We pack science kits for school chains, which reopen their supply contract with us every year and judge a kit by how much a class can do with it.
We want a battery-driven model airboat that pupils aged 11 and up build in class, then alter and race.

1. Volume is 20,000 kits a year.
2. The finished boat must fit a storage tub 330 mm long, 230 mm wide and 250 mm high. The packed kit must fit a carton of 330 × 150 × 100 mm.
3. A kit weighs at most 150 g without cells.
4. It runs on two AA cells (IEC LR6, up to 14.5 mm across and 50.5 mm long), which schools supply: 3 V, about 1.1 W in normal running.
5. It carries 200 g of cargo on fresh water. With that aboard, every electrical part stays at least 10 mm above still water.
6. It makes at least 0.2 m/s in still water with the cargo.
7. Pupils can turn the thrust at least 45 degrees to either side, set the blade angle anywhere from 0 to 40 degrees, and correct the boat's balance fore and aft.
8. The propeller clears the rest of the boat at every one of those settings.
9. Pupils can cut blades of their own shape with scissors.
10. The frame's pieces can be put together in other layouts, such as a wider or narrower boat.
11. Building takes a cross-head screwdriver and scissors. No glue that must dry, and no soldering.
12. A propeller held still for one minute with the power on must not damage the motor.

## Design

**What the cargo and the cells set**

I budget 113 g for the kit: floats 44, frame with its screw and nut 30, motor 17, battery holder 12, propeller 10. Two cells add 47 g and the cargo 200 g, so 360 g floats, before the cage and short strips named below.

On hulls 290 mm long that is 360 cm³ / 290 mm = 1,240 mm² of cross-section under water. With blunt ends and a drag coefficient of 1, 0.2 m/s costs ½ × 1000 × 0.2² × 0.00124 = 0.025 N. I aim for 0.05 N of thrust, which leaves as much again for skin friction and waves.

**Two floats under an open frame**

One round float would roll over. The metacentre of a round hull is its own axis, and cells, motor and propeller all sit above that. A flat slab of 330 × 150 mm would fit the carton and float upright at 7 mm draught, but it fixes the width and every mounting point, and it can't be shifted under the load.

So there are two foam tubes, 60 mm across and 290 long, with centres 140 apart: 200 mm overall. Each is slit along one side and pushed onto the ends of two cross strips. The floats slide fore and aft on the strips' ends until the boat lies level. Fully laden, each float has 620 mm² under water, which is 16 mm of draught. The 18 mm bore starts at 21 mm, so it stays dry on a level boat. Foam of 30 kg/m³ gives 22 g a float; a grade much denser would break the mass limit.

Two 80 mm dowels, 15 mm apart, join the strips into a ladder. With 200 g in the middle of one dowel, 2 N × 73 / 4 = 37 N mm on a 5 mm rod is 3 MPa, little for maple. If one strip takes almost the whole lift of a float, 1.6 N × 62.5 mm = 100 N mm at a hole is 1.4 MPa in HDPE.

**A large, slow propeller**

Ideal power for a given thrust falls as the disc grows. For 0.05 N, a 60 mm propeller needs at least 0.14 W and a 160 mm one 0.05 W. Flat card blades waste much of what they get, so I take the large disc: three blades of 30 × 60 mm, sweeping about 159 mm.

They turn slowly, which suits direct drive from a 130-size motor with a slow winding (5.3 ohm, 4.9 mN m/A). I estimate that the blades take 1.4 mN m at 1,800 rpm. The motor then draws about 0.36 A, 0.07 A of it for its own friction. That is 1.1 W from the cells. It stalls at about 2.2 mN m. A fast winding would run near stall on these blades and make an estimated 3.2 W of heat, against 0.36² × 5.3 = 0.7 W. Gears would save current, but they add two wheels and a second shaft.

**Steering by turning the motor**

A 60 × 60 mm rudder in a slipstream of about 2 m/s gives less than 0.01 N sideways. Turning the whole motor by 30 degrees gives 0.05 × sin 30° = 0.025 N with no extra piece. The motor therefore sits on a block that turns on an upright mast. The shaft runs 7.5 mm beside the mast, so thrust twists the block by only 0.4 mN m, against an estimated 50 mN m of friction.

The mast's height comes from the blades. They must pass over floats, cells and switch lever. The lever is the highest: upright, its tip is 72 mm above the floats' underside. The blades reach 80 mm from the shaft, and swinging the mount lowers the shaft by up to 1 mm. A 100 mm dowel would put the shaft at 136 mm and let the blades down to 55 mm, 17 mm below the lever's tip. A 125 mm one puts it at 161 mm and leaves 161 − 80 − 1 − 72 = 8 mm. The boat stands about 241 mm high.

**Joints that pupils push together**

The strips have 19 holes at 7.5 mm pitch. Six pointed teeth in each leave 4.75 mm for a 5 mm dowel and crush to fit, so neither the mould nor the dowel has to be exact. Other holes give other layouts.

One block design does two jobs. Its two outer holes are slit, so they spring and can slide or turn; a hole without a slit crosses between them. The lower block slides 28 mm each way along the rails and holds the mast in its cross hole. The upper one grips the mast in an outer hole, and its cross hole takes the No. 10 screw of the motor mount. With the nut eased, the mount also swings 19 degrees each way, until the can meets the block.

**Blades that can be set and replaced**

A one-piece moulded propeller would fix both blade shape and angle. Here each blade is 1 mm card, taped to a bamboo stick. Three sticks lie in grooves of a two-part hub, each passing 5 mm beside the shaft, and one central screw pinches them all. Half a turn back frees them for a new angle.

A taped blade weighs about 2 g, so at 1,800 rpm it pulls outward with 0.0021 × 188² × 0.042 = 3 N. Small ridges in the hub's cover bite into the bamboo against this. Flat blades turn faster and pull harder. The motor's free 5,000 rpm sets the upper bound, 3 × (5000 / 1800)² = 23 N. The real speed and pull at 0 degrees must be measured, the ridges sized for them, and the grip tested there. The hub is pressed on the 2 mm shaft, where three crushed ribs hold an estimated 30 mN m.

**Making 20,000 a year**

Strips, blocks and mount are moulded in HDPE and the hub in PP, with every hole shaped so that a two-plate mould opens without side cores. In the block, two recesses from one face and a pocket from the other overlap to form the cross hole. Dowels and sticks are sawn from stock rod, floats are cut from extruded slit tube, and blades are die-cut. Motor, battery holder with switch and leads, screws, nut, tape and cable tie are bought.

**Power and wiring**

The holder rests on both strips, beside the mast, and one cable tie through its front ear holds it. A knife-switch lever on its front wall is the only switch. Two 180 mm leads loop behind the holder, rise close to the mast out of the blades' way, and are wrapped through the motor's terminals. Swapping them reverses the boat.

**Order of building**

Rails go through the lower block, then a strip onto each end, then the mast and the upper block. The blades are taped and clamped in the hub. The motor goes into its mount and the hub onto the shaft, with the shaft's rear end backed by the bench. Screw and nut fix this unit to the upper block. Holder, leads and floats follow. A worn blade needs only the hub screw eased.

**Check against the brief**

- Volume: the processes suit 20,000 a year; not costed.
- Tub: to be checked with the cage named below. Without it the boat fits, at 290 × 200 × 241 mm.
- Carton: to be checked with the cage and short strips. Without them the kit fits. The floats side by side take 290 × 120 × 60 mm, and the rest lies on top.
- Mass: to be checked with the cage and short strips. Without them it is 113 g by estimate, which leaves 150 − 113 = 37 g for all that is added.
- Supply: met for voltage and cell size; the bays take 14.5 × 50.5 mm with the springs pressed to 2.5 mm. The 1.1 W at 10 degrees of blade angle rests on my torque estimate and is to be measured; if it is well off, the blade angle for normal running must change. Steeper blades draw more, up to 0.52 A at stall.
- Cargo: height above the water met, strength to be tested. The holder's floor is about 18 mm above the water, and roughly 2 mm less with the cargo at one end of a rail. A kit of the full 150 g sits 1 mm deeper, which leaves 18 − 2 − 1 = 15 mm against the 10 mm asked. There is no cargo tray, so the load must be tied on, low enough to pass under the cage. How firmly the slits hold the floats under full load is to be tested.
- Speed: to be tested. I expect about 0.3 m/s without cargo.
- Settings: met. The heading has no stop but the leads, blades work up to 45 degrees, and floats and mast both slide.
- Propeller clearance: to be checked with the cage. Without it the blades clear the raised lever by 8 mm and the floats by 161 − 80 − 1 − 60 = 20 mm, wherever the mast is moved or turned. Above them the tub leaves 250 − 241 = 9 mm. The cage therefore has about 8 mm all round for its gap and its own thickness. If that is too little, the holder must have a slide switch that stays below the cells' tops in place of the lever; with a slightly shorter mast that gives about 14 mm. That the cage passes over lever, cells and floats at every setting is to be tested on built boats.
- Own blades: met for shapes within 30 × 60 mm, since 1 mm card cuts with scissors. Larger ones could strike lever or cage, so the instructions must give that outline. Card softens when wet, so blades are consumables; spare card and tape aren't in the model yet.
- Other layouts: met for a wider boat, missed for a narrower one. The rails fit any hole between the floats, and the floats can move out to 84 mm off the centreline with full grip, which makes the boat 228 mm wide. Inward, the battery holder stops the float beside it after about 1 mm. A narrower boat needs a second, shorter pair of strips, their length to be worked out with new places for holder and mast, where blades and cage must still pass over everything. How often a crushed joint can be reused is to be tested.
- Tools: met if fingers can hold the nut firmly enough while the screw is tightened, which is to be tested.
- Held propeller: met. 0.52² × 5.3 = 1.4 W for 60 s into 1.8 g of copper and 3.9 g of steel warms them by about 35 K, even if no heat escapes. From 25 °C that is 60 °C; winding enamel stands at least 105 °C, which leaves 45 K for a motor already warm from running.

The propeller has no guard, and its tips move at about 15 m/s at 1,800 rpm, and faster with flat blades. Even for light card blades that pupils can reach and change, a class rule about fingers and faces isn't enough. The motor mount must carry a cage that keeps fingers out, opens for blade changes and comes apart for packing, since the blades' sweep alone is wider than the carton's 150 mm. It must fit the 8 mm round the blades, or the 14 mm that a slide switch gives, and thrust, mass and packing must be checked again.

Not yet drawn in the model below:

- Cage, with a slide switch if it needs the room: no kit ships without the cage, or before the grip test is passed.
- Short strips: release waits for these too, unless the buyer will do without a narrower boat.
- Spare card and tape: they count toward the kit's mass and must fit its carton.

design.py (build123d, millimetres) builds the pieces and their assembly, and ends with product, the parts list, where each made piece names the folder of its shop programs. Its other words: bodies: what moves as one, the first standing still; joins: how the copies of a body hold; joints: a tree, each at 0 in the pose drawn; holds_by: the pair that keeps a setting, or hand, or load; flexible: thin and springy; stops: copies that meet at the end of a range; cables: drawn only; order: each copy with the way it comes from, and how far; show: about six seconds of the product at work; comes_out: pulls right out; bends: pressed aside as the other moves; in_place: wound, tied or threaded where it sits; carries: the load of its use; yearly: how many are made in a year; spec: the ratings, loads, sizes and flows of such a product; turn: leaves its place by turning; drives: what moves each axis; tools: tool points with their payload. Part 1 of 2:

FILE: design.py
"""Classroom airboat: two foam floats, a ladder frame, a mast with a 130 motor and a three-blade air propeller."""
import math

from build123d import *


def slope(degrees):
    return math.tan(math.radians(degrees))


FLOOR = (Align.CENTER, Align.CENTER, Align.MIN)
DRAFT = 0.5
SHUT_OFF = 3  # where the steel of one mould half slides onto the other

FLOAT_D, FLOAT_BORE, FLOAT_LENGTH = 60, 18, 290
FLOAT_X, BOW_Y = 70, -150
SLIT, SLIT_MOUTH = 0.5, 2  # one knife cut, which springs open a little at the skin; the strips wedge it wider, which isn't drawn

# Dowels and the holes that grip them
DOWEL_D, RAIL_LENGTH = 5, 80
MAST_LENGTH, SHAFT_RISE = 125, 131
# Every fixed press fit has pointed teeth or ribs that crush by 0.25 to 0.3 across the hole at its tightest, over twice the mould's tolerance
GRIP_D, CRUSH, CRUSH_FLANK = DOWEL_D - 0.25, 0.1, 50
ROOT_D, TEETH, TOOTH_WIDTH, LEAD_IN = 5.5, 6, 0.9, 0.5
PITCH = 7.5

STRIP_PITCHES, STRIP_HEIGHT, STRIP_DEPTH = 20, 9, 7
STRIP_LENGTH = STRIP_PITCHES * PITCH
STRIP_NOSE = 2

# Perpendicular block
BLOCK_LENGTH, BLOCK_THICK, BLOCK_DEPTH = 24, 8.8, 10
BLOCK_SLIT, BLOCK_POCKET = 1.4, 3.4
# The slit holes have the strips' teeth; they spring open, and a thumb slides the block along both rails with 30 to 40 N
CROSS_D, CROSS_RIB_LENGTH, CROSS_RIB_Y, CROSS_RIB_ANGLE = DOWEL_D - 0.05, 2, 2.8, 35

# Motor: 130 frame, 20 x 15 can, 2 shaft
CAN_D, CAN_FLATS, CAN_LENGTH, CAN_WALL = 20, 15, 20.5, 0.6
MOTOR_LENGTH, NOSE_D, NOSE_LENGTH, TAIL_D, TAIL_LENGTH = 25, 6, 1.6, 10, 2
SHAFT_D, SHAFT_OUT, SHAFT_LENGTH = 2, 8.1, 36  # the rear end stands out of the cap, and is backed while the hub is pushed on
TERMINAL_X, TERMINAL_Y, BRUSH_Z = 5.5, 9.2, -22.3
WINDOW_Z, WINDOW_WIDTH, WINDOW_LENGTH = -3.2, 3, 1.8
TAB = 3
BUSH_D, BUSH_LENGTH, REAR_BUSH_Z = 4.8, 2, -26
MAGNET_BORE, MAGNET_LENGTH, MAGNET_ARC = 13.8, 12, 90
CLIP_X, CLIP_Y, CLIP_BOW, CLIP_WIRE = 5.7, -6.1, -1.5, 0.6
CORE_D, CORE_LENGTH, CORE_Z, POLES, POLE_WIDTH = 13, 9, -10.5, 3, 2
CORE_HUB_D, COIL_BUILD, COIL_DEPTH = 4.4, 1.7, 2.4
COMMUTATOR_D, COMMUTATOR_LENGTH, COMMUTATOR_Z, SEGMENT_WALL, SEGMENT_GAP = 4, 4.4, -23.8, 0.3, 14
SEGMENT_SETBACK = 0.4  # the insulating sleeve stands out behind the copper, and takes a reversed propeller's push on the rear bush
BRUSH_PRESS = 0.2  # the commutator lifts each leaf by this, which then presses with about 0.15 N

# Motor mount
MOUNT_WIDTH, MOUNT_HEIGHT, MOUNT_DEPTH = 23, 18, 10
LUG_DROP, LUG_WIDTH, NOTCH_WIDTH, NOTCH_DEPTH = 15, 9.8, 6, 2.6
LUG_ROOT_D, LUG_GRIP_D, LUG_TOOTH = 4.2, 3.4, 1.4  # the lug's teeth, in which the mount screw cuts its thread
CAN_RIB_X, CAN_RIB_LENGTH, CAN_RIB_HEIGHT = 4.5, 8, 0.15  # ribs on the can's flats; the thin walls give with them
CAN_OUT = 8.5
SWIVEL = 19  # each way, until the can meets the upper block
HEADING = 180  # each way; there is no stop, only the leads' length

# Mount screw and nut: No. 10 x 1 inch; 24 threads an inch
BOLT_D, BOLT_PITCH, BOLT_LENGTH, BOLT_HEAD_D, BOLT_HEAD_HEIGHT = 4.83, 1.06, 25.4, 9, 3.2
NUT_FLATS, NUT_HEIGHT = 9.5, 3.2

# Hub; heights count from the plane of the sticks
HUB_D, SLEEVE_D, SLEEVE_END, FLANGE_BACK, FLANGE_FRONT = 17, 8.5, -16, -5, -2.4
SEAT_RING_D, SEATS, CLAMP_GAP = 16, 6, 1
POST_FLATS, POST_TOP, POST_PLAY, RELIEF_FLATS = 7, 5.4, 0.3, 9.2
COVER_STEP, COVER_RIM, COVER_BOSS_D, COVER_TOP, COVER_ROOF = 1.5, 3.5, 12, 8, 1.8
# The bore clears the shaft; only its ribs grip, with about 30 N and 30 mN m
SHAFT_BORE, SHAFT_GRIP_D, SHAFT_RIBS, SHAFT_SEAT = SHAFT_D + 0.1, SHAFT_D - 0.25, 3, -9.9
PILOT_D, PILOT_FLOOR, SCREW_CLEAR = 2.6, -9, 3.8
# Hub screw: No. 6 x 5/8 inch
SCREW_D, SCREW_LENGTH, SCREW_HEAD_D, SCREW_HEAD_HEIGHT = 3.5, 16, 6.6, 2.9

# Blades; each stick runs along one flat of the hub's post
BLADES, BLADE_WIDTH, BLADE_LENGTH, CARD = 3, 30, 60, 1
BLADE_CORNER = 0.5
STICK_D, STICK_OUT, STICK_OFFSET, STICK_IN = 2.5, 15, 5, 4
STICK_PINCH = 0.04  # what seat and notch each press into the stick
# Pointed ridges across the cover's notches bite into the bamboo and hold the blade against its 3 N of pull; half a turn of the screw lifts them clear
RIDGE_PLACES, RIDGE_HEIGHT = (-0.6, 4.6), 0.25
TAPE_WIDTH, TAPE_LENGTH, TAPE = 50.8, 54, 0.2  # 2 inch tape
TAPE_REACH = (TAPE_WIDTH - math.pi * (STICK_D / 2 + TAPE)) / 2
# At any heading and place of the mast the blades pass over floats, cells and lever, even when it stands upright; the working pitch is up to 45
BLADE_PITCH, PROPELLER_ANGLE = 10, 17
# The eased hub leaves a stick free: from flat, its blade turns back until it meets the mount, and forward until it meets the next blade
PITCH_BACK, PITCH_FORWARD = (108, 88, 85), 183

# Battery holder, bought whole: two bays for IEC LR6 (AA) cells, 14.5 x 50.5. It stands empty, as sold; a cell squeezes its spring from 13 to 2.5, with about 6 N
CELL_D, BAY_X = 14.5, 7.75
TRAY_LENGTH, TRAY_WIDTH, TRAY_HEIGHT, TRAY_WALL = 58, 33, 14.5, 1.4
CELL_Z = TRAY_WALL + CELL_D / 2
END_INNER = TRAY_LENGTH / 2 - TRAY_WALL
BAY_WIDTH = TRAY_WIDTH - 2 * TRAY_WALL + 0.1
SIDE_HEIGHT, SCOOP_LENGTH, SCOOP_FLOOR = 11, 22, 3
LIP_Y, LIP_LENGTH, LIP_X, LIP_HEIGHT = 18.8, 9, 12.5, 12.8  # lip and divider stand 13.4 apart, closer than the thinnest cell's 13.7
EAR_FLANK, EAR_HOLE_Y, EAR_HOLE_D, EAR_R, EAR_THICK = 45, 33, 3.4, 5.5, 1.8
FLOOR_HOLES, FLOOR_HOLE_D, FLOOR_HOLE_PITCH = 3, 2.2, 7
DIVIDER, DIVIDER_END, DIVIDER_LOW, DIVIDER_GAP = 1.1, 11, 5, 3
WALL_RIB_HEIGHT, WALL_RIB_TOP = 1.2, 12
EJECTOR_D, EJECTOR_Y, EJECTOR_DEPTH = 6, 19, 0.2
PAD_WIDTH = 6
RIVET_D, RIVET_HOLE, RIVET_HEAD_D, RIVET_ROLL_D = 2.5, 2.6, 4.6, 6
WIRE, SPRING_BASE_D, SPRING_TIP_D, SPRING_LENGTH, SPRING_TURNS = 0.5, 9, 4.5, 13, 4.5
# Each lead comes in through a hole of the rear wall, on its own side of the divider, and is crimped in an eyelet under the rivet's head
LEAD_D, LEAD_HOLE_D, LEAD_X, LEAD_Z = 1.2, 1.4, 1.8, 3
EYELET, BARREL_D, BARREL_LENGTH = 0.3, 1.8, 2
EYELET_REACH = math.hypot(BAY_X - LEAD_X, CELL_Z - LEAD_Z)
EYELET_TILT = math.degrees(math.atan2(CELL_Z - LEAD_Z, BAY_X - LEAD_X))
# Knife switch; angles count from the horizontal
LEVER_LENGTH, LEVER_WIDTH, LEVER_THICK = 29, 6.5, 0.5
RIB_FROM, RIB_TO, RIB_WIDTH, DIMPLE_AT, DIMPLE_D, EMBOSS = 5.5, 16, 1, 19, 1, 0.5
LEVER_ANGLE, LEVER_SHUT, LEVER_OPEN = 58, 18, 137
# The lever's eye is dished, and the rivet presses the dish down with about 60 N: the lever stays where it is put, and moves with about 3 N
DISH_D, DISH_HEIGHT, DISH_PRESS = 6, 0.2, 0.04
CONTACT_THICK, CONTACT_TOP, CONTACT_FOOT, CONTACT_ARM, CONTACT_TAIL = 0.3, 2.2, 7, 8, 3
FINGER_WIDTH, FINGER_HEIGHT, FINGER_ROOT, FINGER_SLOT = 3, 5, -4.5, 1
BUMP_D, BUMP_HEIGHT, BUMP_Y = 1, 0.25, 4.2  # on the finger; the lever's rib clicks past it
FLARE_LENGTH, FLARE_ANGLE, FLARE_R = 1.4, 25, 0.6
CONTACT_PRESS = 0.35  # the lever's rib lifts the finger by this, which then presses with about 1 N
FRONT_PAD = LEVER_THICK + EMBOSS - CONTACT_PRESS
REAR_PAD = FRONT_PAD + CONTACT_THICK - EYELET
LEVER_GRIP = LEVER_THICK + DISH_HEIGHT - DISH_PRESS
PLUS_PAD = LEVER_GRIP - EYELET
TIE_WIDTH, TIE_THICK, TIE_HEAD, TIE_HEAD_DEPTH, TIE_STUB = 2.5, 1, 4.8, 3.6, 1.4
# Leads, 180 long; their slack lies in a low loop behind the holder, and they rise close to the mast, out of the blades' way
LEAD_SIDE, LEAD_BEND = 11.5, 7
LEAD_BOW_X, LEAD_BOW_Y, LEAD_BOW_Z, LEAD_MAST_Y, LEAD_MAST_Z, LEAD_NUT_X, LEAD_NUT_Y = -9, 12, 60, 16, 120, 7.5, 9

# Where things stand
DECK_Z = FLOAT_D / 2
STRIP_Y = (RAIL_LENGTH - STRIP_DEPTH) / 2
SHAFT_Z = DECK_Z + SHAFT_RISE
SWIVEL_Z = SHAFT_Z - LUG_DROP
MAST_TOP = SWIVEL_Z + BLOCK_DEPTH / 2
MOUNT_BACK = (BLOCK_DEPTH * slope(DRAFT) - BLOCK_THICK) / 2
MOTOR_Y = MOUNT_BACK - MOUNT_DEPTH - CAN_OUT
HUB_Y = MOTOR_Y - SHAFT_OUT + SHAFT_SEAT
# The ear's hole lies just behind the front strip, over the third hole from the middle
TRAY_X, TRAY_Z = -3 * PITCH, DECK_Z + STRIP_HEIGHT / 2
TRAY_Y = EAR_HOLE_Y - STRIP_Y + STRIP_DEPTH / 2 + math.sqrt(EAR_HOLE_D**2 - TIE_WIDTH**2) / 2


def make_float():
    """The slit faces +X; y = 0 is the middle of the frame."""
    r, bore = FLOAT_D / 2, FLOAT_BORE / 2
    with BuildPart() as part:
        with BuildSketch(Plane.XZ.offset(-BOW_Y)):
            Circle(r)
            Circle(bore, mode=Mode.SUBTRACT)
            Polygon((0, 0), (bore, -SLIT / 2), (r, -SLIT_MOUTH / 2), (r, SLIT_MOUTH / 2), (bore, SLIT / 2), align=None, mode=Mode.SUBTRACT)
        extrude(amount=-FLOAT_LENGTH)
    return part.part


def toothed_hole(depth, root=ROOT_D, grip=GRIP_D, tooth=TOOTH_WIDTH):
    """The room of a hole whose pointed teeth grip a dowel, with a lead-in at both mouths."""
    half = depth / 2
    with BuildPart() as room:
        Cone(root / 2, root / 2 + half * slope(DRAFT), half, align=FLOOR)
        with BuildSketch(), PolarLocations(grip / 2, TEETH):
            Polygon((0, 0), (root - grip, -tooth), (root - grip, tooth), align=None)
        extrude(amount=half, taper=DRAFT, mode=Mode.SUBTRACT)
        with Locations((0, 0, half - 2 * LEAD_IN)):
            Cone(grip / 2 - LEAD_IN, grip / 2 + LEAD_IN, 2 * LEAD_IN, align=FLOOR)
        mirror(about=Plane.XY)
    return room.part


def crush_rib(length, height=CRUSH):
    """A pointed ridge along Y that stands on z = 0, with a foot sunk below it; its sloping ends lead in."""
    foot = 2 * height * slope(CRUSH_FLANK)
    with BuildPart() as rib:
        with BuildSketch(Plane.XZ):
            Polygon((-foot, -height), (foot, -height), (0, height), align=None)
        extrude(amount=length, both=True)
        with BuildSketch(Plane.YZ):
            Polygon((-length / 2, -height), (length / 2, -height), (length / 2 - LEAD_IN, 2 * height), (LEAD_IN - length / 2, 2 * height), align=None)
        extrude(amount=length, both=True, mode=Mode.INTERSECT)
    return rib.part


def make_cross_strip():
    hole = toothed_hole(STRIP_DEPTH)
    with BuildPart() as part:
        with BuildSketch():
            RectangleRounded(STRIP_LENGTH, STRIP_HEIGHT, STRIP_NOSE)
        extrude(amount=STRIP_DEPTH / 2, both=True, taper=DRAFT)
        with GridLocations(PITCH, 0, STRIP_PITCHES - 1, 1):
            add(hole, mode=Mode.SUBTRACT)
    return part.part


def rod(d, length):
    with BuildPart() as part:
        Cylinder(d / 2, length, align=FLOOR)
    return part.part


def make_rail():
    return rod(DOWEL_D, RAIL_LENGTH)


def make_mast():
    return rod(DOWEL_D, MAST_LENGTH)


def make_stick():
    return rod(STICK_D, STICK_OUT + BLADE_LENGTH)


def u_outline(way):
    """A U round the block's cross hole, open upward (1) or downward (-1)."""
    r, rise = CROSS_D / 2, way * BLOCK_DEPTH
    wide = r + BLOCK_DEPTH * slope(2 * DRAFT)
    with BuildSketch() as outline:
        with BuildLine():
            Polyline((r, 0), (wide, rise), (-wide, rise), (-r, 0))
            ThreePointArc((-r, 0), (0, -way * r), (r, 0))
        make_face()
    return outline.sketch


def block_middle():
    """The middle third of the block's thickness, which narrows upward."""
    with BuildPart() as wedge:
        with BuildSketch(Plane.XY.offset(-BLOCK_DEPTH / 2)):
            Rectangle(BLOCK_LENGTH, BLOCK_POCKET)
        extrude(amount=BLOCK_DEPTH, taper=SHUT_OFF)
    return wedge.part


def block_pocket():
    middle, outline = block_middle(), u_outline(-1)
    with BuildPart() as pocket:
        with BuildSketch(Plane.XZ):
            add(outline)
        extrude(amount=BLOCK_THICK, both=True)
        add(middle, mode=Mode.INTERSECT)
    return pocket.part


def block_slits():
    """The lower half of the two slits, which let the outer holes spring."""
    with BuildPart() as slits:
        with BuildSketch(Plane.XY.offset(-BLOCK_DEPTH / 2)), GridLocations(BLOCK_LENGTH, 0, 2, 1):
            Rectangle(BLOCK_LENGTH - 2 * PITCH, BLOCK_SLIT)
        extrude(amount=BLOCK_DEPTH / 2, taper=DRAFT)
    return slits.part


def make_block():
    """Two slit holes along Z. Two recesses from above and a pocket from below overlap to form the cross hole along Y."""
    middle, pocket, slits, outline, hole = block_middle(), block_pocket(), block_slits(), u_outline(1), toothed_hole(BLOCK_DEPTH)
    rib = crush_rib(CROSS_RIB_LENGTH)
    with BuildPart() as recesses:
        with BuildSketch(Plane.XZ):
            add(outline)
        extrude(amount=BLOCK_THICK, both=True)
        with BuildSketch(Plane.XZ.offset(BLOCK_THICK / 2 - LEAD_IN)):
            add(outline)
        mouth = extrude(amount=2 * LEAD_IN, taper=-30)
        mirror(mouth, Plane.XZ)
        add(middle, mode=Mode.SUBTRACT)
    with BuildPart() as part:
        with BuildSketch(Plane.XY.offset(-BLOCK_DEPTH / 2)):
            Rectangle(BLOCK_LENGTH, BLOCK_THICK)
        extrude(amount=BLOCK_DEPTH, taper=DRAFT)
        add([recesses.part, pocket], mode=Mode.SUBTRACT)
        # Two ribs in the floor of each recess, and two in the pocket's roof
        for y, turn in ((-CROSS_RIB_Y, 0), (CROSS_RIB_Y, 0), (0, 180)):
            with Locations(*[Rot(0, turn + side * CROSS_RIB_ANGLE, 0) * Pos(0, y, -CROSS_D / 2) for side in (-1, 1)]):
                add(rib)
        with GridLocations(2 * PITCH, 0, 2, 1):
            add(hole, rotation=(0, 0, 180 / TEETH), mode=Mode.SUBTRACT)
        add([slits, slits.mirror(Plane.XY)], mode=Mode.SUBTRACT)
    return part.part


def make_motor_mount():
    """One half is drawn and mirrored. The window narrows to its middle, and four ribs pinch the can's flats; a notch lets the lower wall spring."""
    rib = crush_rib(CAN_RIB_LENGTH, CAN_RIB_HEIGHT)
    hole, face = toothed_hole(MOUNT_DEPTH, LUG_ROOT_D, LUG_GRIP_D, LUG_TOOTH), Plane.XY.offset(-MOUNT_DEPTH / 2)
    with BuildPart() as part:
        with BuildSketch() as outline:
            Rectangle(MOUNT_WIDTH, MOUNT_HEIGHT)
            with Locations((0, -LUG_DROP / 2)):
                SlotCenterToCenter(LUG_DROP, LUG_WIDTH, rotation=90)
            fillet(outline.vertices().filter_by_position(Axis.Y, -MOUNT_HEIGHT / 2, MOUNT_HEIGHT / 2), 0.5)
        half = extrude(amount=MOUNT_DEPTH / 2, taper=DRAFT)
        mirror(half, Plane.XY)
        for y, width, height, depth, taper in ((0, CAN_D, CAN_FLATS, MOUNT_DEPTH / 2, DRAFT),
                                               (-CAN_FLATS / 2, NOTCH_WIDTH, 2 * NOTCH_DEPTH, MOUNT_DEPTH / 2, DRAFT),
                                               (0, CAN_D + LEAD_IN, CAN_FLATS + LEAD_IN, 2 * LEAD_IN, 30)):
            with BuildSketch(face), Locations((0, y)):
                Rectangle(width, height)
            cut = extrude(amount=depth, taper=taper, mode=Mode.SUBTRACT)
            mirror(cut, Plane.XY, mode=Mode.SUBTRACT)
        with PolarLocations(0, 2), Locations(*[Pos(x, CAN_FLATS / 2) * Rot(90, 0, 0) for x in (-CAN_RIB_X, CAN_RIB_X)]):
            add(rib)
        with Locations((0, -LUG_DROP)):
            add(hole, mode=Mode.SUBTRACT)
    return part.part


def stick_seats(ridge_places=()):
    """Six grooves, each along one flat of the post, with a shoulder for the stick's end."""
    r, foot = STICK_D / 2 - STICK_PINCH, RIDGE_HEIGHT * slope(CRUSH_FLANK)
    ridges = [corner for y in ridge_places for corner in ((r, y - foot), (r - RIDGE_HEIGHT, y), (r, y + foot))]
    with BuildPart() as groove:
        with BuildSketch():
            Polygon((0, -STICK_IN), (r, -STICK_IN), *ridges, (r, HUB_D - STICK_IN), (0, HUB_D - STICK_IN), align=None)
        revolve(axis=Axis.Y)
    with BuildPart() as seats:
        with PolarLocations(0, SEATS), Locations((-STICK_OFFSET, 0)):
            add(groove.part)
    return seats.part


def make_hub_base():
    seats, face = stick_seats(), -CLAMP_GAP / 2
    rib = crush_rib(SHAFT_SEAT - SLEEVE_END, (SHAFT_BORE - SHAFT_GRIP_D) / 2)
    with BuildPart() as part:
        # Sleeve, flange and the ring that carries the seats
        with BuildSketch(Plane.XZ) as outline:
            Polygon((0, SLEEVE_END), (SLEEVE_D / 2, SLEEVE_END), (SLEEVE_D / 2 + 0.2, FLANGE_BACK), (HUB_D / 2 - 0.05, FLANGE_BACK), (HUB_D / 2, FLANGE_FRONT),
                    (SEAT_RING_D / 2, FLANGE_FRONT), (SEAT_RING_D / 2 - 0.1, face), (0, face), align=None)
            fillet([corner for corner in outline.vertices() if corner.X > 0 and corner.Y < FLANGE_FRONT - 1], 0.6)
        revolve(axis=Axis.Z)
        add(seats, mode=Mode.SUBTRACT)
        # Post, which keys the cover
        with BuildSketch(Plane.XY.offset(face)):
            RegularPolygon(POST_FLATS / 2, SEATS, major_radius=False, rotation=30)
        extrude(amount=POST_TOP - face, taper=DRAFT)
        # Pilot hole for the screw, and the bore that stops on the end of the motor's 2 shaft; its ribs run into the floor, so that the core pin draws
        with Locations((0, 0, PILOT_FLOOR)):
            Cone(PILOT_D / 2, PILOT_D / 2 + (POST_TOP - PILOT_FLOOR) * slope(DRAFT), POST_TOP - PILOT_FLOOR, align=FLOOR, mode=Mode.SUBTRACT)
        chamfer(part.edges().group_by(Axis.Z)[-1], 0.4)
        with Locations(Pos(0, 0, SLEEVE_END) * Rot(180, 0, 0)):
            CounterSinkHole(SHAFT_BORE / 2, SHAFT_BORE / 2 + LEAD_IN, SHAFT_SEAT - SLEEVE_END, 90)
        with PolarLocations(0, SHAFT_RIBS), Locations(Pos(0, SHAFT_BORE / 2, (SHAFT_SEAT + SLEEVE_END) / 2 + LEAD_IN) * Rot(90, 0, 0)):
            add(rib)
    return part.part


def make_hub_cover():
    """It slips over the post and stops on the sticks, so that the screw pinches them; half a turn back frees them."""
    seats, face = stick_seats(RIDGE_PLACES), CLAMP_GAP / 2
    with BuildPart() as part:
        with BuildSketch(Plane.XY.offset(COVER_STEP)):
            Circle(SEAT_RING_D / 2)
        extrude(amount=face - COVER_STEP, taper=4 * DRAFT)
        with BuildSketch(Plane.XY.offset(COVER_STEP)):
            Circle(HUB_D / 2)
        extrude(amount=COVER_RIM - COVER_STEP, taper=2 * DRAFT)
        with BuildSketch(Plane.XY.offset(COVER_RIM)):
            Circle(COVER_BOSS_D / 2)
        extrude(amount=COVER_TOP - COVER_RIM, taper=4 * DRAFT)
        fillet(part.edges().filter_by_position(Axis.Z, COVER_RIM, COVER_TOP).filter_by(GeomType.CIRCLE), 0.7)
        with BuildSketch(Plane.XY.offset(face)):
            RegularPolygon(RELIEF_FLATS / 2, SEATS, major_radius=False, rotation=30)
        extrude(amount=STICK_D / 2, taper=10, mode=Mode.SUBTRACT)
        with BuildSketch(Plane.XY.offset(face)):
            RegularPolygon((POST_FLATS + POST_PLAY) / 2, SEATS, major_radius=False, rotation=30)
        extrude(amount=COVER_TOP - COVER_ROOF - face, taper=DRAFT, mode=Mode.SUBTRACT)
        add(seats, mode=Mode.SUBTRACT)
        Hole(SCREW_CLEAR / 2)
    return part.part


def make_blade():
    with BuildPart() as part:
        with BuildSketch():
            RectangleRounded(BLADE_WIDTH, BLADE_LENGTH, BLADE_CORNER, align=Align.MIN)
        extrude(amount=CARD)
    return part.part


def make_tape():
    """Folded round the stick, which lies along Z, onto both faces of the blade."""
    r, lean = STICK_D / 2, 20

    def fold(skin):
        tangent = Vector(0, r + skin).rotate(Axis.Z, lean)
        foot = (tangent.X - (tangent.Y - CARD / 2 - skin) / slope(lean), CARD / 2 + skin)
        with BuildSketch() as outline:
            with BuildLine():
                side = Polyline(tangent, foot, (-TAPE_REACH, foot[1]), (-TAPE_REACH, 0))
                mirror(side, Plane.XZ)
                ThreePointArc(tangent, (r + skin, 0), (tangent.X, -tangent.Y))
            make_face()
        return outline.sketch

    outside, inside = fold(TAPE), fold(0)
    with BuildPart() as part:
        with BuildSketch():
            add(outside)
            add(inside, mode=Mode.SUBTRACT)
        extrude(amount=TAPE_LENGTH / 2, both=True)
    return part.part


def pan_screw(d, length, head_d, head_height, point, tip_d):
    """A pan head screw with a cross recess; the head bears on z = 0."""
    rim = 0.5 * head_height
    with BuildPart() as part:
        with BuildSketch(Plane.XZ):
            with BuildLine():
                Polyline((0.3 * head_d, head_height), (0, head_height), (0, -length), (tip_d / 2, -length), (d / 2, point - length), (d / 2, 0), (head_d / 2, 0), (head_d / 2, rim))
                RadiusArc((0.3 * head_d, head_height), (head_d / 2, rim), 0.35 * head_d)
            make_face()
        revolve(axis=Axis.Z)
        with BuildSketch(Plane.XZ) as wing:
            Polygon((-0.28 * head_d, head_height), (-0.1 * d, 0.2 * head_height), (0.1 * d, 0.2 * head_height), (0.28 * head_d, head_height), align=None)
        slot = extrude(amount=0.11 * d, both=True, mode=Mode.PRIVATE)
        with PolarLocations(0, 2, angular_range=180):
            add(slot, mode=Mode.SUBTRACT)
    return part.part


def make_hub_screw():
    return pan_screw(SCREW_D, SCREW_LENGTH, SCREW_HEAD_D, SCREW_HEAD_HEIGHT, 0.8 * SCREW_D, 0.2 * SCREW_D)


def make_mount_screw():
    return pan_screw(BOLT_D, BOLT_LENGTH, BOLT_HEAD_D, BOLT_HEAD_HEIGHT, BOLT_PITCH / 2, BOLT_D - BOLT_PITCH)


def make_mount_nut():
    with BuildPart() as part:
        Cylinder(NUT_FLATS / 2 + 1, NUT_HEIGHT, align=FLOOR)
        chamfer(part.edges().filter_by(GeomType.CIRCLE), 1)
        with BuildSketch():
            RegularPolygon(NUT_FLATS / 2, 6, major_radius=False)
        extrude(amount=NUT_HEIGHT, mode=Mode.INTERSECT)
        Hole(BOLT_D / 2)
    return part.part


# The motor is bought whole. Its parts share one origin: the shaft along +Z from the can's front face, terminals on +Y.
def can_outline(inset=0):
    with BuildSketch() as outline:
        Circle(CAN_D / 2 - inset)
        Rectangle(CAN_D, CAN_FLATS - 2 * inset, mode=Mode.INTERSECT)
        fillet(outline.vertices(), 1.6 - inset)
    return outline.sketch


def can_tabs():
    """Two tabs of the can, which lie in grooves of the end cap and are crimped into it."""
    with BuildPart() as tabs:
        with Locations((0, 0, -CAN_LENGTH)):
            Cylinder(CAN_D / 2, TAB, align=(Align.CENTER, Align.CENTER, Align.MAX))
            Cylinder(CAN_D / 2 - CAN_WALL, TAB - CAN_WALL, align=(Align.CENTER, Align.CENTER, Align.MAX), mode=Mode.SUBTRACT)
        Cylinder(CAN_D / 2 - 2 * CAN_WALL, 2 * MOTOR_LENGTH, mode=Mode.SUBTRACT)
        Box(2 * CAN_D, TAB, 2 * MOTOR_LENGTH, mode=Mode.INTERSECT)
    return tabs.part


def make_motor_can():
    outside, inside, tabs = can_outline(), can_outline(CAN_WALL), can_tabs()
    with BuildPart() as part:
        extrude(outside, amount=-CAN_LENGTH)
        fillet(part.edges().group_by(Axis.Z)[-1], 1)
        Cylinder(NOSE_D / 2, NOSE_LENGTH, align=FLOOR)
        with BuildSketch(Plane.XY.offset(-CAN_WALL)):
            add(inside)
        extrude(amount=CAN_WALL - CAN_LENGTH, mode=Mode.SUBTRACT)
        Hole(BUSH_D / 2)
        with BuildSketch(Plane.YZ), Locations((0, WINDOW_Z)):
            RectangleRounded(WINDOW_WIDTH, WINDOW_LENGTH, 0.5)
        extrude(amount=CAN_D, both=True, mode=Mode.SUBTRACT)
        add(tabs)
    return part.part


def make_motor_brush():
    """Terminal eye, its foot on the end cap, and the leaf that presses on the commutator."""
    top, leaf, touch = CAN_FLATS / 2, 0.15, COMMUTATOR_D / 2 - BRUSH_PRESS
    with BuildPart() as part:
        with BuildSketch():
            with BuildLine():
                Polyline((TERMINAL_X, top), (TERMINAL_X, 5), (touch, 1.5), (touch, -2), (touch + leaf, -2), (touch + leaf, 1.4), (TERMINAL_X + leaf, 4.9), (TERMINAL_X + leaf, top), close=True)
            make_face()
        extrude(amount=0.8, both=True)
        with Locations((TERMINAL_X + leaf, top)):
            Box(3, 0.2, 3, align=(Align.MAX, Align.MIN, Align.CENTER))
        with BuildSketch(Plane.YZ.offset(TERMINAL_X + leaf)):
            with Locations((top, 0)):
                Rectangle(TERMINAL_Y - top, 2.4, align=(Align.MIN, Align.CENTER))
            with Locations((TERMINAL_Y, 0)):
                Circle(1.2)
                Circle(LEAD_D / 2, mode=Mode.SUBTRACT)
        extrude(amount=-0.3)
    return part.part


def make_motor_end_cap():
    outside, spigot, room, tabs = can_outline(), can_outline(CAN_WALL), can_outline(1.5), can_tabs()
    with BuildPart() as part:
        with BuildSketch(Plane.XY.offset(-CAN_LENGTH)):
            add(outside)
        extrude(amount=CAN_LENGTH - MOTOR_LENGTH)
        with BuildSketch(Plane.XY.offset(-CAN_LENGTH)):
            add(spigot)
        extrude(amount=1.5)
        with Locations((0, 0, -MOTOR_LENGTH - TAIL_LENGTH)):
            Cylinder(TAIL_D / 2, TAIL_LENGTH, align=FLOOR)
        with BuildSketch(Plane.XY.offset(REAR_BUSH_Z + BUSH_LENGTH)):
            add(room)
        extrude(amount=CAN_LENGTH, mode=Mode.SUBTRACT)
        with Locations((0, 0, REAR_BUSH_Z)):
            Cylinder(BUSH_D / 2, BUSH_LENGTH, align=FLOOR, mode=Mode.SUBTRACT)
        Hole(SHAFT_D / 2 + 0.3)
        with Locations((0, CAN_FLATS / 2, BRUSH_Z)), GridLocations(2 * TERMINAL_X, 0, 2, 1):
            Box(0.4, 6, 1.6, mode=Mode.SUBTRACT)
        add(tabs, mode=Mode.SUBTRACT)
    return part.part


def ring(d, bore, length):
    with BuildPart() as part:
        Cylinder(d / 2, length, align=FLOOR)
        Hole(bore / 2)
    return part.part


def arc_piece(d, bore, length, arc):
    """A sector of a ring, centred on +X."""
    with BuildPart() as part:
        with BuildSketch(Plane.XZ.rotated((0, 0, -arc / 2))), Locations((bore / 2, 0)):
            Rectangle((d - bore) / 2, length, align=Align.MIN)
        revolve(axis=Axis.Z, revolution_arc=arc)
    return part.part


def make_motor_bush():
    return ring(BUSH_D, SHAFT_D + 0.04, BUSH_LENGTH)


def make_motor_magnet():
    return arc_piece(CAN_D - 2 * CAN_WALL, MAGNET_BORE, MAGNET_LENGTH, MAGNET_ARC)


def make_motor_magnet_spring():
    """A wire U between the magnets' edges, which spreads them against the can."""
    with BuildPart() as part:
        with BuildLine() as path:
            FilletPolyline((-CLIP_X, CLIP_Y, MAGNET_LENGTH), (-CLIP_X, CLIP_Y, CLIP_BOW), (CLIP_X, CLIP_Y, CLIP_BOW), (CLIP_X, CLIP_Y, MAGNET_LENGTH), radius=1)
        with BuildSketch(Plane(path.line @ 0, z_dir=path.line % 0)):
            Circle(CLIP_WIRE / 2)
        sweep()
    return part.part


def make_motor_shaft():
    with BuildPart() as part:
        Cylinder(SHAFT_D / 2, SHAFT_LENGTH, align=FLOOR)
        chamfer(part.edges().filter_by(GeomType.CIRCLE), 0.2)
    return part.part


def make_motor_core():
    with BuildPart() as part:
        with BuildSketch():
            Circle(CORE_D / 2)
            Circle(CORE_D / 2 - 1, mode=Mode.SUBTRACT)
            with PolarLocations(CORE_D / 2, POLES, start_angle=180 / POLES):
                Rectangle(4, 1.8, mode=Mode.SUBTRACT)
            with PolarLocations(0, POLES):
                Rectangle(CORE_D / 2 - 0.5, POLE_WIDTH, align=(Align.MIN, Align.CENTER))
            Circle(CORE_HUB_D / 2)
            Circle(SHAFT_D / 2, mode=Mode.SUBTRACT)
        extrude(amount=CORE_LENGTH / 2, both=True)
    return part.part


def make_motor_coil():
    with BuildPart() as part:
        with BuildSketch(Plane.YZ.offset(CORE_HUB_D / 2 + 0.1)):
            RectangleRounded(POLE_WIDTH + 2 * COIL_BUILD, CORE_LENGTH + 2 * COIL_BUILD, COIL_BUILD)
            Rectangle(POLE_WIDTH, CORE_LENGTH, mode=Mode.SUBTRACT)
        extrude(amount=COIL_DEPTH)
    return part.part


def make_motor_commutator():
    """The insulating sleeve under the segments, with its collar; it reaches up to the core."""
    with BuildPart() as part:
        Cylinder(COMMUTATOR_D / 2 - SEGMENT_WALL, CORE_Z - CORE_LENGTH / 2 - COMMUTATOR_Z, align=FLOOR)
        with Locations((0, 0, SEGMENT_SETBACK + COMMUTATOR_LENGTH)):
            Cylinder(COMMUTATOR_D / 2 + 1, 0.8, align=FLOOR)
        Hole(SHAFT_D / 2)
    return part.part


def make_motor_segment():
    return arc_piece(COMMUTATOR_D, COMMUTATOR_D - 2 * SEGMENT_WALL, COMMUTATOR_LENGTH, 360 / POLES - SEGMENT_GAP)


def make_motor_spacer():
    """Takes the propeller's pull from the core to the front bush."""
    return ring(3.5, SHAFT_D, NOSE_LENGTH - BUSH_LENGTH - 0.1 - CORE_Z - CORE_LENGTH / 2)


def lip_pillar():
    """Where a side wall curls over the cell. It narrows upward, so that the lip is moulded through a window in the floor."""
    with BuildPart() as pillar:
        with BuildSketch(), Locations((LIP_X, LIP_Y)):
            Rectangle(6, LIP_LENGTH, align=(Align.MIN, Align.CENTER))
        extrude(amount=LIP_HEIGHT, taper=SHUT_OFF)
        mirror(about=Plane.XZ)
        mirror(about=Plane.YZ)
    return pillar.part


def lip_windows():
    pillars, r = lip_pillar(), CELL_D / 2 + 0.05
    with BuildPart() as windows:
        with BuildSketch(Plane.XZ):
            with Locations((0, CELL_Z)):
                SlotCenterToCenter(2 * BAY_X, 2 * r)
            foot = BAY_X + r + CELL_Z * slope(DRAFT)
            Polygon((-foot, 0), (foot, 0), (BAY_X + r, CELL_Z), (-BAY_X - r, CELL_Z), align=None)
        extrude(amount=TRAY_LENGTH, both=True)
        add(pillars, mode=Mode.INTERSECT)
    return windows.part


def make_holder_tray():
    pillars, windows, lean = lip_pillar(), lip_windows(), CELL_Z * slope(DRAFT)
    with BuildPart() as envelope:
        with BuildSketch(Plane.XZ) as end:
            with Locations((0, CELL_Z)):
                SlotOverall(TRAY_WIDTH, TRAY_WIDTH - 2 * BAY_X)
            Rectangle(2 * TRAY_WIDTH, 2 * TRAY_HEIGHT, mode=Mode.INTERSECT)
            Polygon((-TRAY_WIDTH / 2 - lean, 0), (TRAY_WIDTH / 2 + lean, 0), (TRAY_WIDTH / 2, CELL_Z), (-TRAY_WIDTH / 2, CELL_Z), align=None)
            Rectangle(2 * TRAY_WIDTH, TRAY_HEIGHT, align=(Align.CENTER, Align.MAX), mode=Mode.SUBTRACT)
            fillet(end.vertices().group_by(Axis.Y)[-1], 3)
        extrude(amount=TRAY_LENGTH, both=True)
        with BuildSketch():
            Rectangle(2 * TRAY_WIDTH, TRAY_LENGTH + 2 * lean)
        extrude(amount=2 * TRAY_HEIGHT, taper=DRAFT, mode=Mode.INTERSECT)
    with BuildPart() as bays:
        with Locations((0, 0, TRAY_WALL)):
            Box(BAY_WIDTH, 2 * END_INNER - CELL_D * slope(DRAFT), TRAY_HEIGHT, align=FLOOR)
        draft(bays.faces().filter_by(Plane.XY, reverse=True), Plane.XY.offset(TRAY_WALL), -DRAFT)
        fillet(bays.edges().group_by(Axis.Z)[0], 0.6)
    with BuildPart() as part:
        add(envelope.part)
        add(bays.part, mode=Mode.SUBTRACT)
        # Side walls, scooped in the middle for the fingers
        with BuildSketch(Plane.YZ.offset(BAY_X)):
            rim = END_INNER + (SIDE_HEIGHT - CELL_Z) * slope(DRAFT)
            side = [(SCOOP_LENGTH / 2, SCOOP_FLOOR), (SCOOP_LENGTH / 2 + 2, SIDE_HEIGHT), (rim, SIDE_HEIGHT), (rim + TRAY_HEIGHT * slope(DRAFT), SIDE_HEIGHT + TRAY_HEIGHT)]
            Polygon(*side, *[(-y, z) for y, z in reversed(side)], align=None)
        scoop = extrude(amount=TRAY_WIDTH, mode=Mode.SUBTRACT)
        mirror(scoop, Plane.YZ, mode=Mode.SUBTRACT)
        # Lips that keep the cells in
        add(pillars & envelope.part)
        add(windows, mode=Mode.SUBTRACT)
        # Dividers: the front one stays clear of the switch
        with BuildSketch(Plane.YZ):
            Polygon((DIVIDER_END, TRAY_WALL), (END_INNER + 0.5, TRAY_WALL), (END_INNER + 0.5, TRAY_HEIGHT - 1), (END_INNER - 1, TRAY_HEIGHT - 1), (DIVIDER_END + 1, DIVIDER_LOW), align=None)
            Polygon((DIVIDER_GAP - END_INNER, TRAY_WALL), (-DIVIDER_END, TRAY_WALL), (-DIVIDER_END - 1, DIVIDER_LOW), (DIVIDER_GAP + 0.5 - END_INNER, LIP_HEIGHT), align=None)
        fins = extrude(amount=DIVIDER, both=True, mode=Mode.PRIVATE)
        with BuildSketch():
            Rectangle(DIVIDER, TRAY_LENGTH)
        add(fins & extrude(amount=TRAY_HEIGHT, taper=DRAFT, mode=Mode.PRIVATE))
        # Pads under the springs and the rear plus contact; the front one's slanting top stops the shut lever
        half, foot = PAD_WIDTH / 2, TRAY_WALL / 2 - CELL_Z
        stop = [(u, (2 * BAY_X + u) * slope(LEVER_SHUT) - LEVER_WIDTH / 2 / math.cos(math.radians(LEVER_SHUT))) for u in (half, -half)]
        square = [(half, half), (-half, half)]
        for x, way, pad, top in ((BAY_X, -1, FRONT_PAD, stop), (-BAY_X, 1, REAR_PAD, square), (BAY_X, 1, PLUS_PAD, square)):
            with BuildSketch(Plane((x, way * (END_INNER - pad), CELL_Z), x_dir=(1, 0, 0), z_dir=(0, -1, way * slope(DRAFT)))):
                Polygon((-half - 0.5, foot), (half + 0.5, foot), *top, align=None)
            extrude(amount=-way * (pad + TRAY_WALL / 2))
        # Ears
        with BuildSketch() as ears:
            root = TRAY_LENGTH / 2
            with BuildLine():
                tip = CenterArc((0, EAR_HOLE_Y), EAR_R, EAR_FLANK, 180 - 2 * EAR_FLANK)
                corner = (tip @ 0).X + ((tip @ 0).Y - root) * slope(EAR_FLANK)
                Polyline(tip @ 1, (-corner, root), (-corner, END_INNER + 0.5), (corner, END_INNER + 0.5), (corner, root), tip @ 0)
            make_face()
            mirror(ears.sketch_local, Plane.XZ)
        extrude(amount=EAR_THICK)
        # A rib on each end wall stands between the two rivets' tails, and higher than they do
        with Locations((0, 0, EAR_THICK)), GridLocations(0, TRAY_LENGTH + WALL_RIB_HEIGHT / 2, 1, 2):
            Box(DIVIDER, 1.5 * WALL_RIB_HEIGHT, WALL_RIB_TOP - EAR_THICK, align=FLOOR)
        with Locations(*[(way * BAY_X, way * EJECTOR_Y, TRAY_WALL - EJECTOR_DEPTH) for way in (-1, 1)]):
            Cylinder(EJECTOR_D / 2, EJECTOR_DEPTH, align=FLOOR, mode=Mode.SUBTRACT)
        with GridLocations(0, 2 * EAR_HOLE_Y, 1, 2):
            Hole(EAR_HOLE_D / 2)
        with GridLocations(0, FLOOR_HOLE_PITCH, 1, FLOOR_HOLES):
            Hole(FLOOR_HOLE_D / 2)
        with Locations(Plane.XZ), Locations((-BAY_X, CELL_Z), (BAY_X, CELL_Z)):
            Cylinder(RIVET_HOLE / 2, 2 * TRAY_LENGTH, mode=Mode.SUBTRACT)
        with Locations(Plane.XZ.offset(-TRAY_LENGTH / 2)), Locations((-LEAD_X, LEAD_Z), (LEAD_X, LEAD_Z)):
            Cylinder(LEAD_HOLE_D / 2, 4 * TRAY_WALL, mode=Mode.SUBTRACT)
    return part.part


def make_switch_lever():
    """Along +Y from its pivot, with a dished eye, a pressed rib and a dimple that rise to +Z."""
    with BuildPart() as part:
        with BuildSketch(), Locations((0, (LEVER_LENGTH - LEVER_WIDTH / 2) / 2)):
            SlotOverall(LEVER_LENGTH + LEVER_WIDTH / 2, LEVER_WIDTH, rotation=90)
        extrude(amount=LEVER_THICK)
        for z, mode in ((LEVER_THICK, Mode.ADD), (0, Mode.SUBTRACT)):
            with BuildSketch(Plane.XY.offset(z)):
                with Locations((0, (RIB_FROM + RIB_TO) / 2)):
                    SlotOverall(RIB_TO - RIB_FROM + 2 * EMBOSS, RIB_WIDTH + 2 * EMBOSS, rotation=90)
                with Locations((0, DIMPLE_AT)):
                    Circle(DIMPLE_D / 2 + EMBOSS)
            extrude(amount=EMBOSS, taper=45, mode=mode)
            with Locations((0, 0, z)):
                Cone(DISH_D / 2, RIVET_HOLE / 2, DISH_HEIGHT, align=FLOOR, mode=mode)
        Hole(RIVET_HOLE / 2)
    return part.part


def make_switch_contact():
    """A plate under the front spring, kept from turning by the tray's floor. A slot frees its finger, whose flare rides up on the lever's rib"""
    with BuildPart() as part:
        with BuildSketch():
            with Locations((-CONTACT_TAIL, -CONTACT_FOOT)):
                Rectangle(CONTACT_TAIL + CONTACT_ARM, CONTACT_FOOT + CONTACT_TOP, align=Align.MIN)
            with Locations((CONTACT_ARM, 0)):
                Rectangle(FINGER_WIDTH, FINGER_HEIGHT, align=(Align.MAX, Align.MIN))
            with Locations((CONTACT_ARM - FINGER_WIDTH, FINGER_ROOT)):
                RectangleRounded(FINGER_SLOT, 2 * CONTACT_FOOT, 0.4 * FINGER_SLOT, align=(Align.MAX, Align.MIN), mode=Mode.SUBTRACT)
        extrude(amount=CONTACT_THICK)
        root = part.faces().sort_by(Axis.Y)[-1]
        bend = revolve(root, Axis((0, FINGER_HEIGHT, CONTACT_THICK + FLARE_R), (1, 0, 0)), FLARE_ANGLE)
        extrude(bend.faces().filter_by(GeomType.PLANE).sort_by(Axis.Y)[-1], amount=FLARE_LENGTH)
        with Locations(Pos(CONTACT_ARM - FINGER_WIDTH / 2, BUMP_Y) * Rot(180, 0, 0)):
            Cone(BUMP_D / 2, BUMP_D / 2 - BUMP_HEIGHT, BUMP_HEIGHT, align=FLOOR)
        Hole(RIVET_HOLE / 2)
    return part.part


def make_contact_spring():
    """A conical battery spring, free; its first turn winds in flat to an eye for the rivet."""
    eye, base, tip, top = (RIVET_HOLE + WIRE) / 2, SPRING_BASE_D / 2, SPRING_TIP_D / 2, SPRING_LENGTH - WIRE
    stretches = [(0.75, eye, eye, 0, 0), (0.75, eye, base, 0, 0), (0.25, base, base, 0, 0), (SPRING_TURNS, base, tip, 0, top), (0.75, tip, tip - 1, top, top)]
    points, turn = [], 0
    for turns, r0, r1, z0, z1 in stretches:
        steps = round(16 * turns)
        points += [Vector(r0 + (r1 - r0) * k / steps, 0, WIRE / 2 + z0 + (z1 - z0) * k / steps).rotate(Axis.Z, 360 * (turn + turns * k / steps)) for k in range(steps)]
        turn += turns
    with BuildPart() as part:
        with BuildLine() as path:
            Spline(*points)
        with BuildSketch(Plane(path.line @ 0, z_dir=path.line % 0)):
            Circle(WIRE / 2)
        sweep(is_frenet=True)
    return part.part


def rivet(grip):
    """A tubular contact rivet as set: the head on z = 0 faces the cell, the tail is split and rolled over outside."""
    with BuildPart() as part:
        Cylinder(RIVET_HEAD_D / 2, 0.6, align=FLOOR)
        fillet(part.edges().sort_by(Axis.Z)[-1], 0.4)
        with Locations((0, 0, -grip - 0.6)):
            Cylinder(RIVET_ROLL_D / 2, 0.6, align=FLOOR)
            fillet(part.edges().sort_by(Axis.Z)[0], 0.4)
            with PolarLocations(RIVET_ROLL_D / 2, 6):
                Box(2.4, 0.5, 0.6, align=FLOOR, mode=Mode.SUBTRACT)
            Cylinder(RIVET_D / 2, grip + 0.6, align=FLOOR)
            Cylinder(RIVET_D / 2 - 0.3, grip + 0.6, align=FLOOR, mode=Mode.SUBTRACT)
    return part.part


def make_plus_rivet():
    return rivet(TRAY_WALL + LEVER_GRIP)


def make_spring_rivet():
    return rivet(TRAY_WALL + FRONT_PAD + CONTACT_THICK + WIRE)


def make_lead_eyelet():
    """Under the head of a rear rivet, inside the tray; its barrel is crimped on the lead before it goes in"""
    with BuildPart() as part:
        with BuildSketch():
            Circle(RIVET_HEAD_D / 2)
            with Locations((EYELET_REACH / 2, 0)):
                SlotCenterToCenter(EYELET_REACH, BARREL_D)
        extrude(amount=EYELET)
        Hole(RIVET_HOLE / 2)
        with Locations((EYELET_REACH, 0)):
            Cylinder(BARREL_D / 2, BARREL_LENGTH, align=FLOOR)
            Hole(LEAD_D / 2)
    return part.part


def make_cable_tie():
    """Drawn tight through a hole of the front strip, which is the origin, and the holder's ear; the tail is trimmed."""
    low, high = math.sqrt(GRIP_D**2 - TIE_WIDTH**2) / 2, STRIP_HEIGHT / 2 + EAR_THICK
    with BuildPart() as part:
        with BuildSketch(Plane.YZ), Locations((0, (low + high) / 2)):
            RectangleRounded(STRIP_DEPTH + 2 * TIE_THICK, high - low + 2 * TIE_THICK, 1.4 * TIE_THICK)
            Rectangle(STRIP_DEPTH, high - low, mode=Mode.SUBTRACT)
        extrude(amount=TIE_WIDTH / 2, both=True)
        with BuildSketch(Plane.XZ.offset(STRIP_DEPTH / 2)), Locations((0, high - TIE_THICK)):
            RectangleRounded(TIE_HEAD, TIE_HEAD, TIE_HEAD / 4)
        extrude(amount=TIE_HEAD_DEPTH)
        fillet(part.edges().group_by(Axis.Y)[0], 0.6)
        with Locations((0, -STRIP_DEPTH / 2, high - TIE_THICK / 2)):
            Box(TIE_WIDTH, TIE_HEAD_DEPTH + TIE_STUB, TIE_THICK, align=(Align.CENTER, Align.MAX, Align.CENTER))
    return part.part

FORWARD = Rot(90, 0, 0)  # turns a piece's +Z toward the bow
AFT = Rot(-90, 0, 0)
MOTOR = Pos(PITCH, MOTOR_Y, SHAFT_Z) * FORWARD
ROTOR = MOTOR * Rot(0, 0, -PROPELLER_ANGLE)
HUB = Pos(PITCH, HUB_Y, SHAFT_Z) * FORWARD * Rot(0, 0, -PROPELLER_ANGLE)
STICKS = [HUB * Rot(0, 0, -k * 360 / BLADES) * Pos(-STICK_OFFSET, -STICK_IN) * Rot(0, -BLADE_PITCH, 0) for k in range(BLADES)]
TRAY = Pos(TRAY_X, TRAY_Y, TRAY_Z)
# On the inner faces of the end walls, +Z pointing into the bay
FRONT_PLUS, FRONT_MINUS = (TRAY * Pos(x, -END_INNER, CELL_Z) * Rot(90, 180, 0) for x in (-BAY_X, BAY_X))
REAR_MINUS, REAR_PLUS = (TRAY * Pos(x, END_INNER, CELL_Z) * FORWARD for x in (-BAY_X, BAY_X))
EYELETS = [REAR_MINUS * Pos(0, 0, REAR_PAD) * Rot(0, 0, -EYELET_TILT), REAR_PLUS * Pos(0, 0, PLUS_PAD) * Rot(0, 0, 180 + EYELET_TILT)]
BRUSHES = [MOTOR * Pos(0, 0, BRUSH_Z) * Rot(0, turn, 0) for turn in (0, 180)]

if __name__ == "__main__":
    pontoon, strip, rail, block = make_float(), make_cross_strip(), make_rail(), make_block()
    stick, blade, tape = make_stick(), make_blade(), make_tape()
    bush, magnet, brush, coil, segment = make_motor_bush(), make_motor_magnet(), make_motor_brush(), make_motor_coil(), make_motor_segment()
    spring, plus_rivet, spring_rivet, eyelet = make_contact_spring(), make_plus_rivet(), make_spring_rivet(), make_lead_eyelet()
    assembly = Compound(children=[
        Pos(-FLOAT_X, 0, DECK_Z) * pontoon,  # Float-1
        Pos(FLOAT_X, 0, DECK_Z) * Rot(0, 180, 0) * pontoon,  # Float-2
        *[Pos(0, y, DECK_Z) * FORWARD * strip for y in (-STRIP_Y, STRIP_Y)],  # Cross strip
        *[Pos(x, RAIL_LENGTH / 2, DECK_Z) * FORWARD * rail for x in (-PITCH, PITCH)],  # Rail
        Pos(0, 0, DECK_Z) * FORWARD * block,  # Block-1
        Pos(0, 0, MAST_TOP - MAST_LENGTH) * make_mast(),  # Mast-1
        Pos(PITCH, 0, SWIVEL_Z) * block,  # Block-2
        Pos(PITCH, MOUNT_BACK - MOUNT_DEPTH / 2, SHAFT_Z) * FORWARD * make_motor_mount(),  # Motor mount-1
        Pos(PITCH, MOUNT_BACK - MOUNT_DEPTH, SWIVEL_Z) * FORWARD * make_mount_screw(),  # Mount screw-1
        Pos(PITCH, -MOUNT_BACK, SWIVEL_Z) * AFT * make_mount_nut(),  # Mount nut-1
        MOTOR * make_motor_can(),  # Motor can-1
        MOTOR * make_motor_end_cap(),  # Motor end cap-1
        *[MOTOR * Pos(0, 0, z) * bush for z in (NOSE_LENGTH - BUSH_LENGTH, REAR_BUSH_Z)],  # Motor bush
        *[MOTOR * Pos(0, 0, CORE_Z - MAGNET_LENGTH / 2) * Rot(0, 0, turn) * magnet for turn in (0, 180)],  # Motor magnet
        MOTOR * Pos(0, 0, CORE_Z - MAGNET_LENGTH / 2) * make_motor_magnet_spring(),  # Motor magnet spring-1
        *[place * brush for place in BRUSHES],  # Motor brush
        ROTOR * Pos(0, 0, SHAFT_OUT - SHAFT_LENGTH) * make_motor_shaft(),  # Motor shaft-1
        ROTOR * Pos(0, 0, CORE_Z) * make_motor_core(),  # Motor core-1
        *[ROTOR * Pos(0, 0, CORE_Z) * Rot(0, 0, k * 360 / POLES) * coil for k in range(POLES)],  # Motor coil
        ROTOR * Pos(0, 0, COMMUTATOR_Z) * make_motor_commutator(),  # Motor commutator-1
        *[ROTOR * Pos(0, 0, COMMUTATOR_Z + SEGMENT_SETBACK) * Rot(0, 0, (k + 0.5) * 360 / POLES) * segment for k in range(POLES)],  # Motor segment
        ROTOR * Pos(0, 0, CORE_Z + CORE_LENGTH / 2) * make_motor_spacer(),  # Motor spacer-1
        HUB * make_hub_base(),  # Hub base-1
        HUB * make_hub_cover(),  # Hub cover-1
        HUB * Pos(0, 0, COVER_TOP) * make_hub_screw(),  # Hub screw-1
        *[place * AFT * stick for place in STICKS],  # Stick
        *[place * Pos(-STICK_D / 2 - BLADE_WIDTH, STICK_OUT, -CARD / 2) * blade for place in STICKS],  # Blade
        *[place * Pos(0, STICK_OUT + BLADE_LENGTH / 2) * AFT * tape for place in STICKS],  # Tape
        TRAY * make_holder_tray(),  # Holder tray-1
        FRONT_PLUS * Rot(0, 0, 90 - LEVER_ANGLE) * make_switch_lever(),  # Switch lever-1
        FRONT_MINUS * Pos(0, 0, FRONT_PAD) * make_switch_contact(),  # Switch contact-1
        FRONT_MINUS * Pos(0, 0, FRONT_PAD + CONTACT_THICK) * spring,  # Contact spring-1
        REAR_MINUS * Pos(0, 0, REAR_PAD + EYELET) * spring,  # Contact spring-2
        FRONT_PLUS * Pos(0, 0, LEVER_GRIP) * plus_rivet,  # Plus rivet-1
        REAR_PLUS * Pos(0, 0, LEVER_GRIP) * plus_rivet,  # Plus rivet-2
        FRONT_MINUS * Pos(0, 0, FRONT_PAD + CONTACT_THICK + WIRE) * spring_rivet,  # Spring rivet-1
        REAR_MINUS * Pos(0, 0, REAR_PAD + EYELET + WIRE) * spring_rivet,  # Spring rivet-2
        *[place * eyelet for place in EYELETS],  # Lead eyelet
        Pos(TRAY_X, -STRIP_Y, DECK_Z) * make_cable_tie(),  # Cable tie-1
    ])


def point(place, *offset):
    return list((place * Pos(*offset)).position) if offset else list(place.position)


def motor_part(material, finish, grams):
    """The slow winding of the 130 frame, 5.3 ohm and 4.9 mN m/A, which suits these blades"""
    return {"bought": "brushed DC motor 130, 1.5 to 3 V, 5000 rpm", "material": material, "finish": finish, "grams": grams}


def holder_part(material, finish, grams):
    return {"bought": "battery holder 2 x AA with knife switch and 180 mm leads", "material": material, "finish": finish, "grams": grams}


def copies(name, count):
    return [f"{name}-{k + 1}" for k in range(count)]


STATOR_PARTS = ["Motor can-1", "Motor end cap-1", "Motor magnet spring-1", *copies("Motor bush", 2), *copies("Motor magnet", 2), *copies("Motor brush", 2)]
ROTOR_PARTS = ["Motor shaft-1", "Motor core-1", "Motor commutator-1", "Motor spacer-1", *copies("Motor coil", POLES), *copies("Motor segment", POLES)]
HOLDER_PARTS = ["Holder tray-1", "Switch lever-1", "Switch contact-1", *copies("Contact spring", 2), *copies("Plus rivet", 2), *copies("Spring rivet", 2), *copies("Lead eyelet", 2)]
BLADE_NUMBERS = range(1, BLADES + 1)
MAST_TRAVEL = STRIP_Y - STRIP_DEPTH / 2 - BLOCK_DEPTH / 2

product = {
    "name": "Build-a-Boat airboat",
    "yearly": 20000,
    "pieces": {
        "Float": {"folder": "float", "material": "foam", "finish": "#5aa5f0 foam"},
        "Cross strip": {"folder": "cross_strip", "material": "HDPE", "finish": "black plastic"},
        "Rail": {"folder": "rail", "material": "maple", "finish": "maple"},
        "Mast": {"folder": "mast", "material": "maple", "finish": "maple"},
        "Block": {"folder": "block", "material": "HDPE", "finish": "black plastic"},
        "Motor mount": {"folder": "motor_mount", "material": "HDPE", "finish": "black plastic"},
        # One right-hand thread; the negative pitch marks the stretch that cuts its way in the lug's teeth, which lock it
        "Mount screw": {"bought": "pan head machine screw No. 10-24 x 1 in, cross recess", "material": "steel", "finish": "zinc steel", "grams": 4.4,
                        "threads": [{"male": True, "d": BOLT_D, "pitch": -BOLT_PITCH, "from": [0, 0, 0], "to": [0, 0, -MOUNT_DEPTH]},
                                    {"male": True, "d": BOLT_D, "pitch": BOLT_PITCH, "from": [0, 0, -MOUNT_DEPTH], "to": [0, 0, -BOLT_LENGTH]}]},
        "Mount nut": {"bought": "hex nut No. 10-24", "material": "steel", "finish": "zinc steel", "grams": 1.4,
                      "threads": [{"male": False, "d": BOLT_D, "pitch": BOLT_PITCH, "from": [0, 0, 0], "to": [0, 0, NUT_HEIGHT]}]},
        "Motor can": motor_part("steel", "zinc steel", 5.5),
        "Motor end cap": motor_part("PA6", "#ece4c4 plastic", 0.8),
        "Motor bush": motor_part("sintered bronze", "bronze", 0.2),
        "Motor magnet": motor_part("ferrite", "dark grey paint", 1.8),
        "Motor magnet spring": motor_part("spring steel", "steel", 0.1),
        "Motor brush": {**motor_part("phosphor bronze", "bronze", 0.05), "flexible": True},
        "Motor shaft": motor_part("steel", "steel", 0.8),
        "Motor core": motor_part("electrical steel", "steel", 3.9),
        "Motor coil": motor_part("copper", "copper", 0.6),
        "Motor commutator": motor_part("PA6", "#ece4c4 plastic", 0.1),
        "Motor segment": motor_part("copper", "copper", 0.05),
        "Motor spacer": motor_part("PA6", "#ece4c4 plastic", 0.05),
        "Hub base": {"folder": "hub_base", "material": "PP", "finish": "#d8101e plastic"},
        "Hub cover": {"folder": "hub_cover", "material": "PP", "finish": "#d8101e plastic"},
        "Hub screw": {"bought": "TAPPING 3.5x16", "finish": "zinc steel"},
        "Stick": {"folder": "stick", "material": "bamboo", "finish": "bamboo"},
        "Blade": {"folder": "blade", "material": "card", "finish": "#cdb28c card"},
        "Tape": {"bought": "vinyl adhesive tape, 2 in wide, cut 54 long", "material": "PVC", "finish": "#1f38ae plastic", "grams": 0.6, "flexible": True},
        "Holder tray": holder_part("ABS", "black plastic", 6.5),
        "Switch lever": holder_part("brass", "nickel", 0.8),
        "Switch contact": {**holder_part("phosphor bronze", "nickel", 0.3), "flexible": True},
        "Contact spring": {**holder_part("spring steel", "nickel", 0.2), "flexible": True},
        "Plus rivet": holder_part("brass", "nickel", 0.2),
        "Spring rivet": holder_part("brass", "nickel", 0.2),
        "Lead eyelet": holder_part("brass", "tin", 0.1),
        "Cable tie": {"bought": "cable tie 2.5 x 100, trimmed", "material": "PA6", "finish": "#ff6a2a plastic", "grams": 0.15, "flexible": True},
    },
    "bodies": {
        "frame": ["Cross strip-1"],
        "mast": ["Block-1", "Mast-1"],
        "mast head": ["Block-2"],
        "motor": ["Motor mount-1", "Mount screw-1", "Mount nut-1", *STATOR_PARTS],
        "propeller": [*ROTOR_PARTS, "Hub base-1", "Hub cover-1", "Hub screw-1"],
        **{f"blade {n}": [f"Stick-{n}", f"Blade-{n}", f"Tape-{n}"] for n in BLADE_NUMBERS},
        "lever": ["Switch lever-1"],
    },
    "joins": [
        *[[rail, strip, "press"] for rail in copies("Rail", 2) for strip in copies("Cross strip", 2)],
        # No screw draws this clamp shut: the foam's slit springs onto the strip, and slides along it to trim the boat
        *[[pontoon, strip, "clamp"] for pontoon in copies("Float", 2) for strip in copies("Cross strip", 2)],
        ["Mast-1", "Block-1", "press"],
        ["Motor can-1", "Motor mount-1", "press"],
        ["Motor shaft-1", "Hub base-1", "press"],
        # The glue is the tape's own
        *[[f"Tape-{n}", f"{piece}-{n}", "glue"] for n in BLADE_NUMBERS for piece in ("Stick", "Blade")],
        ["Cable tie-1", "Holder tray-1", "tie"],
        ["Cable tie-1", "Cross strip-1", "tie"],
    ],
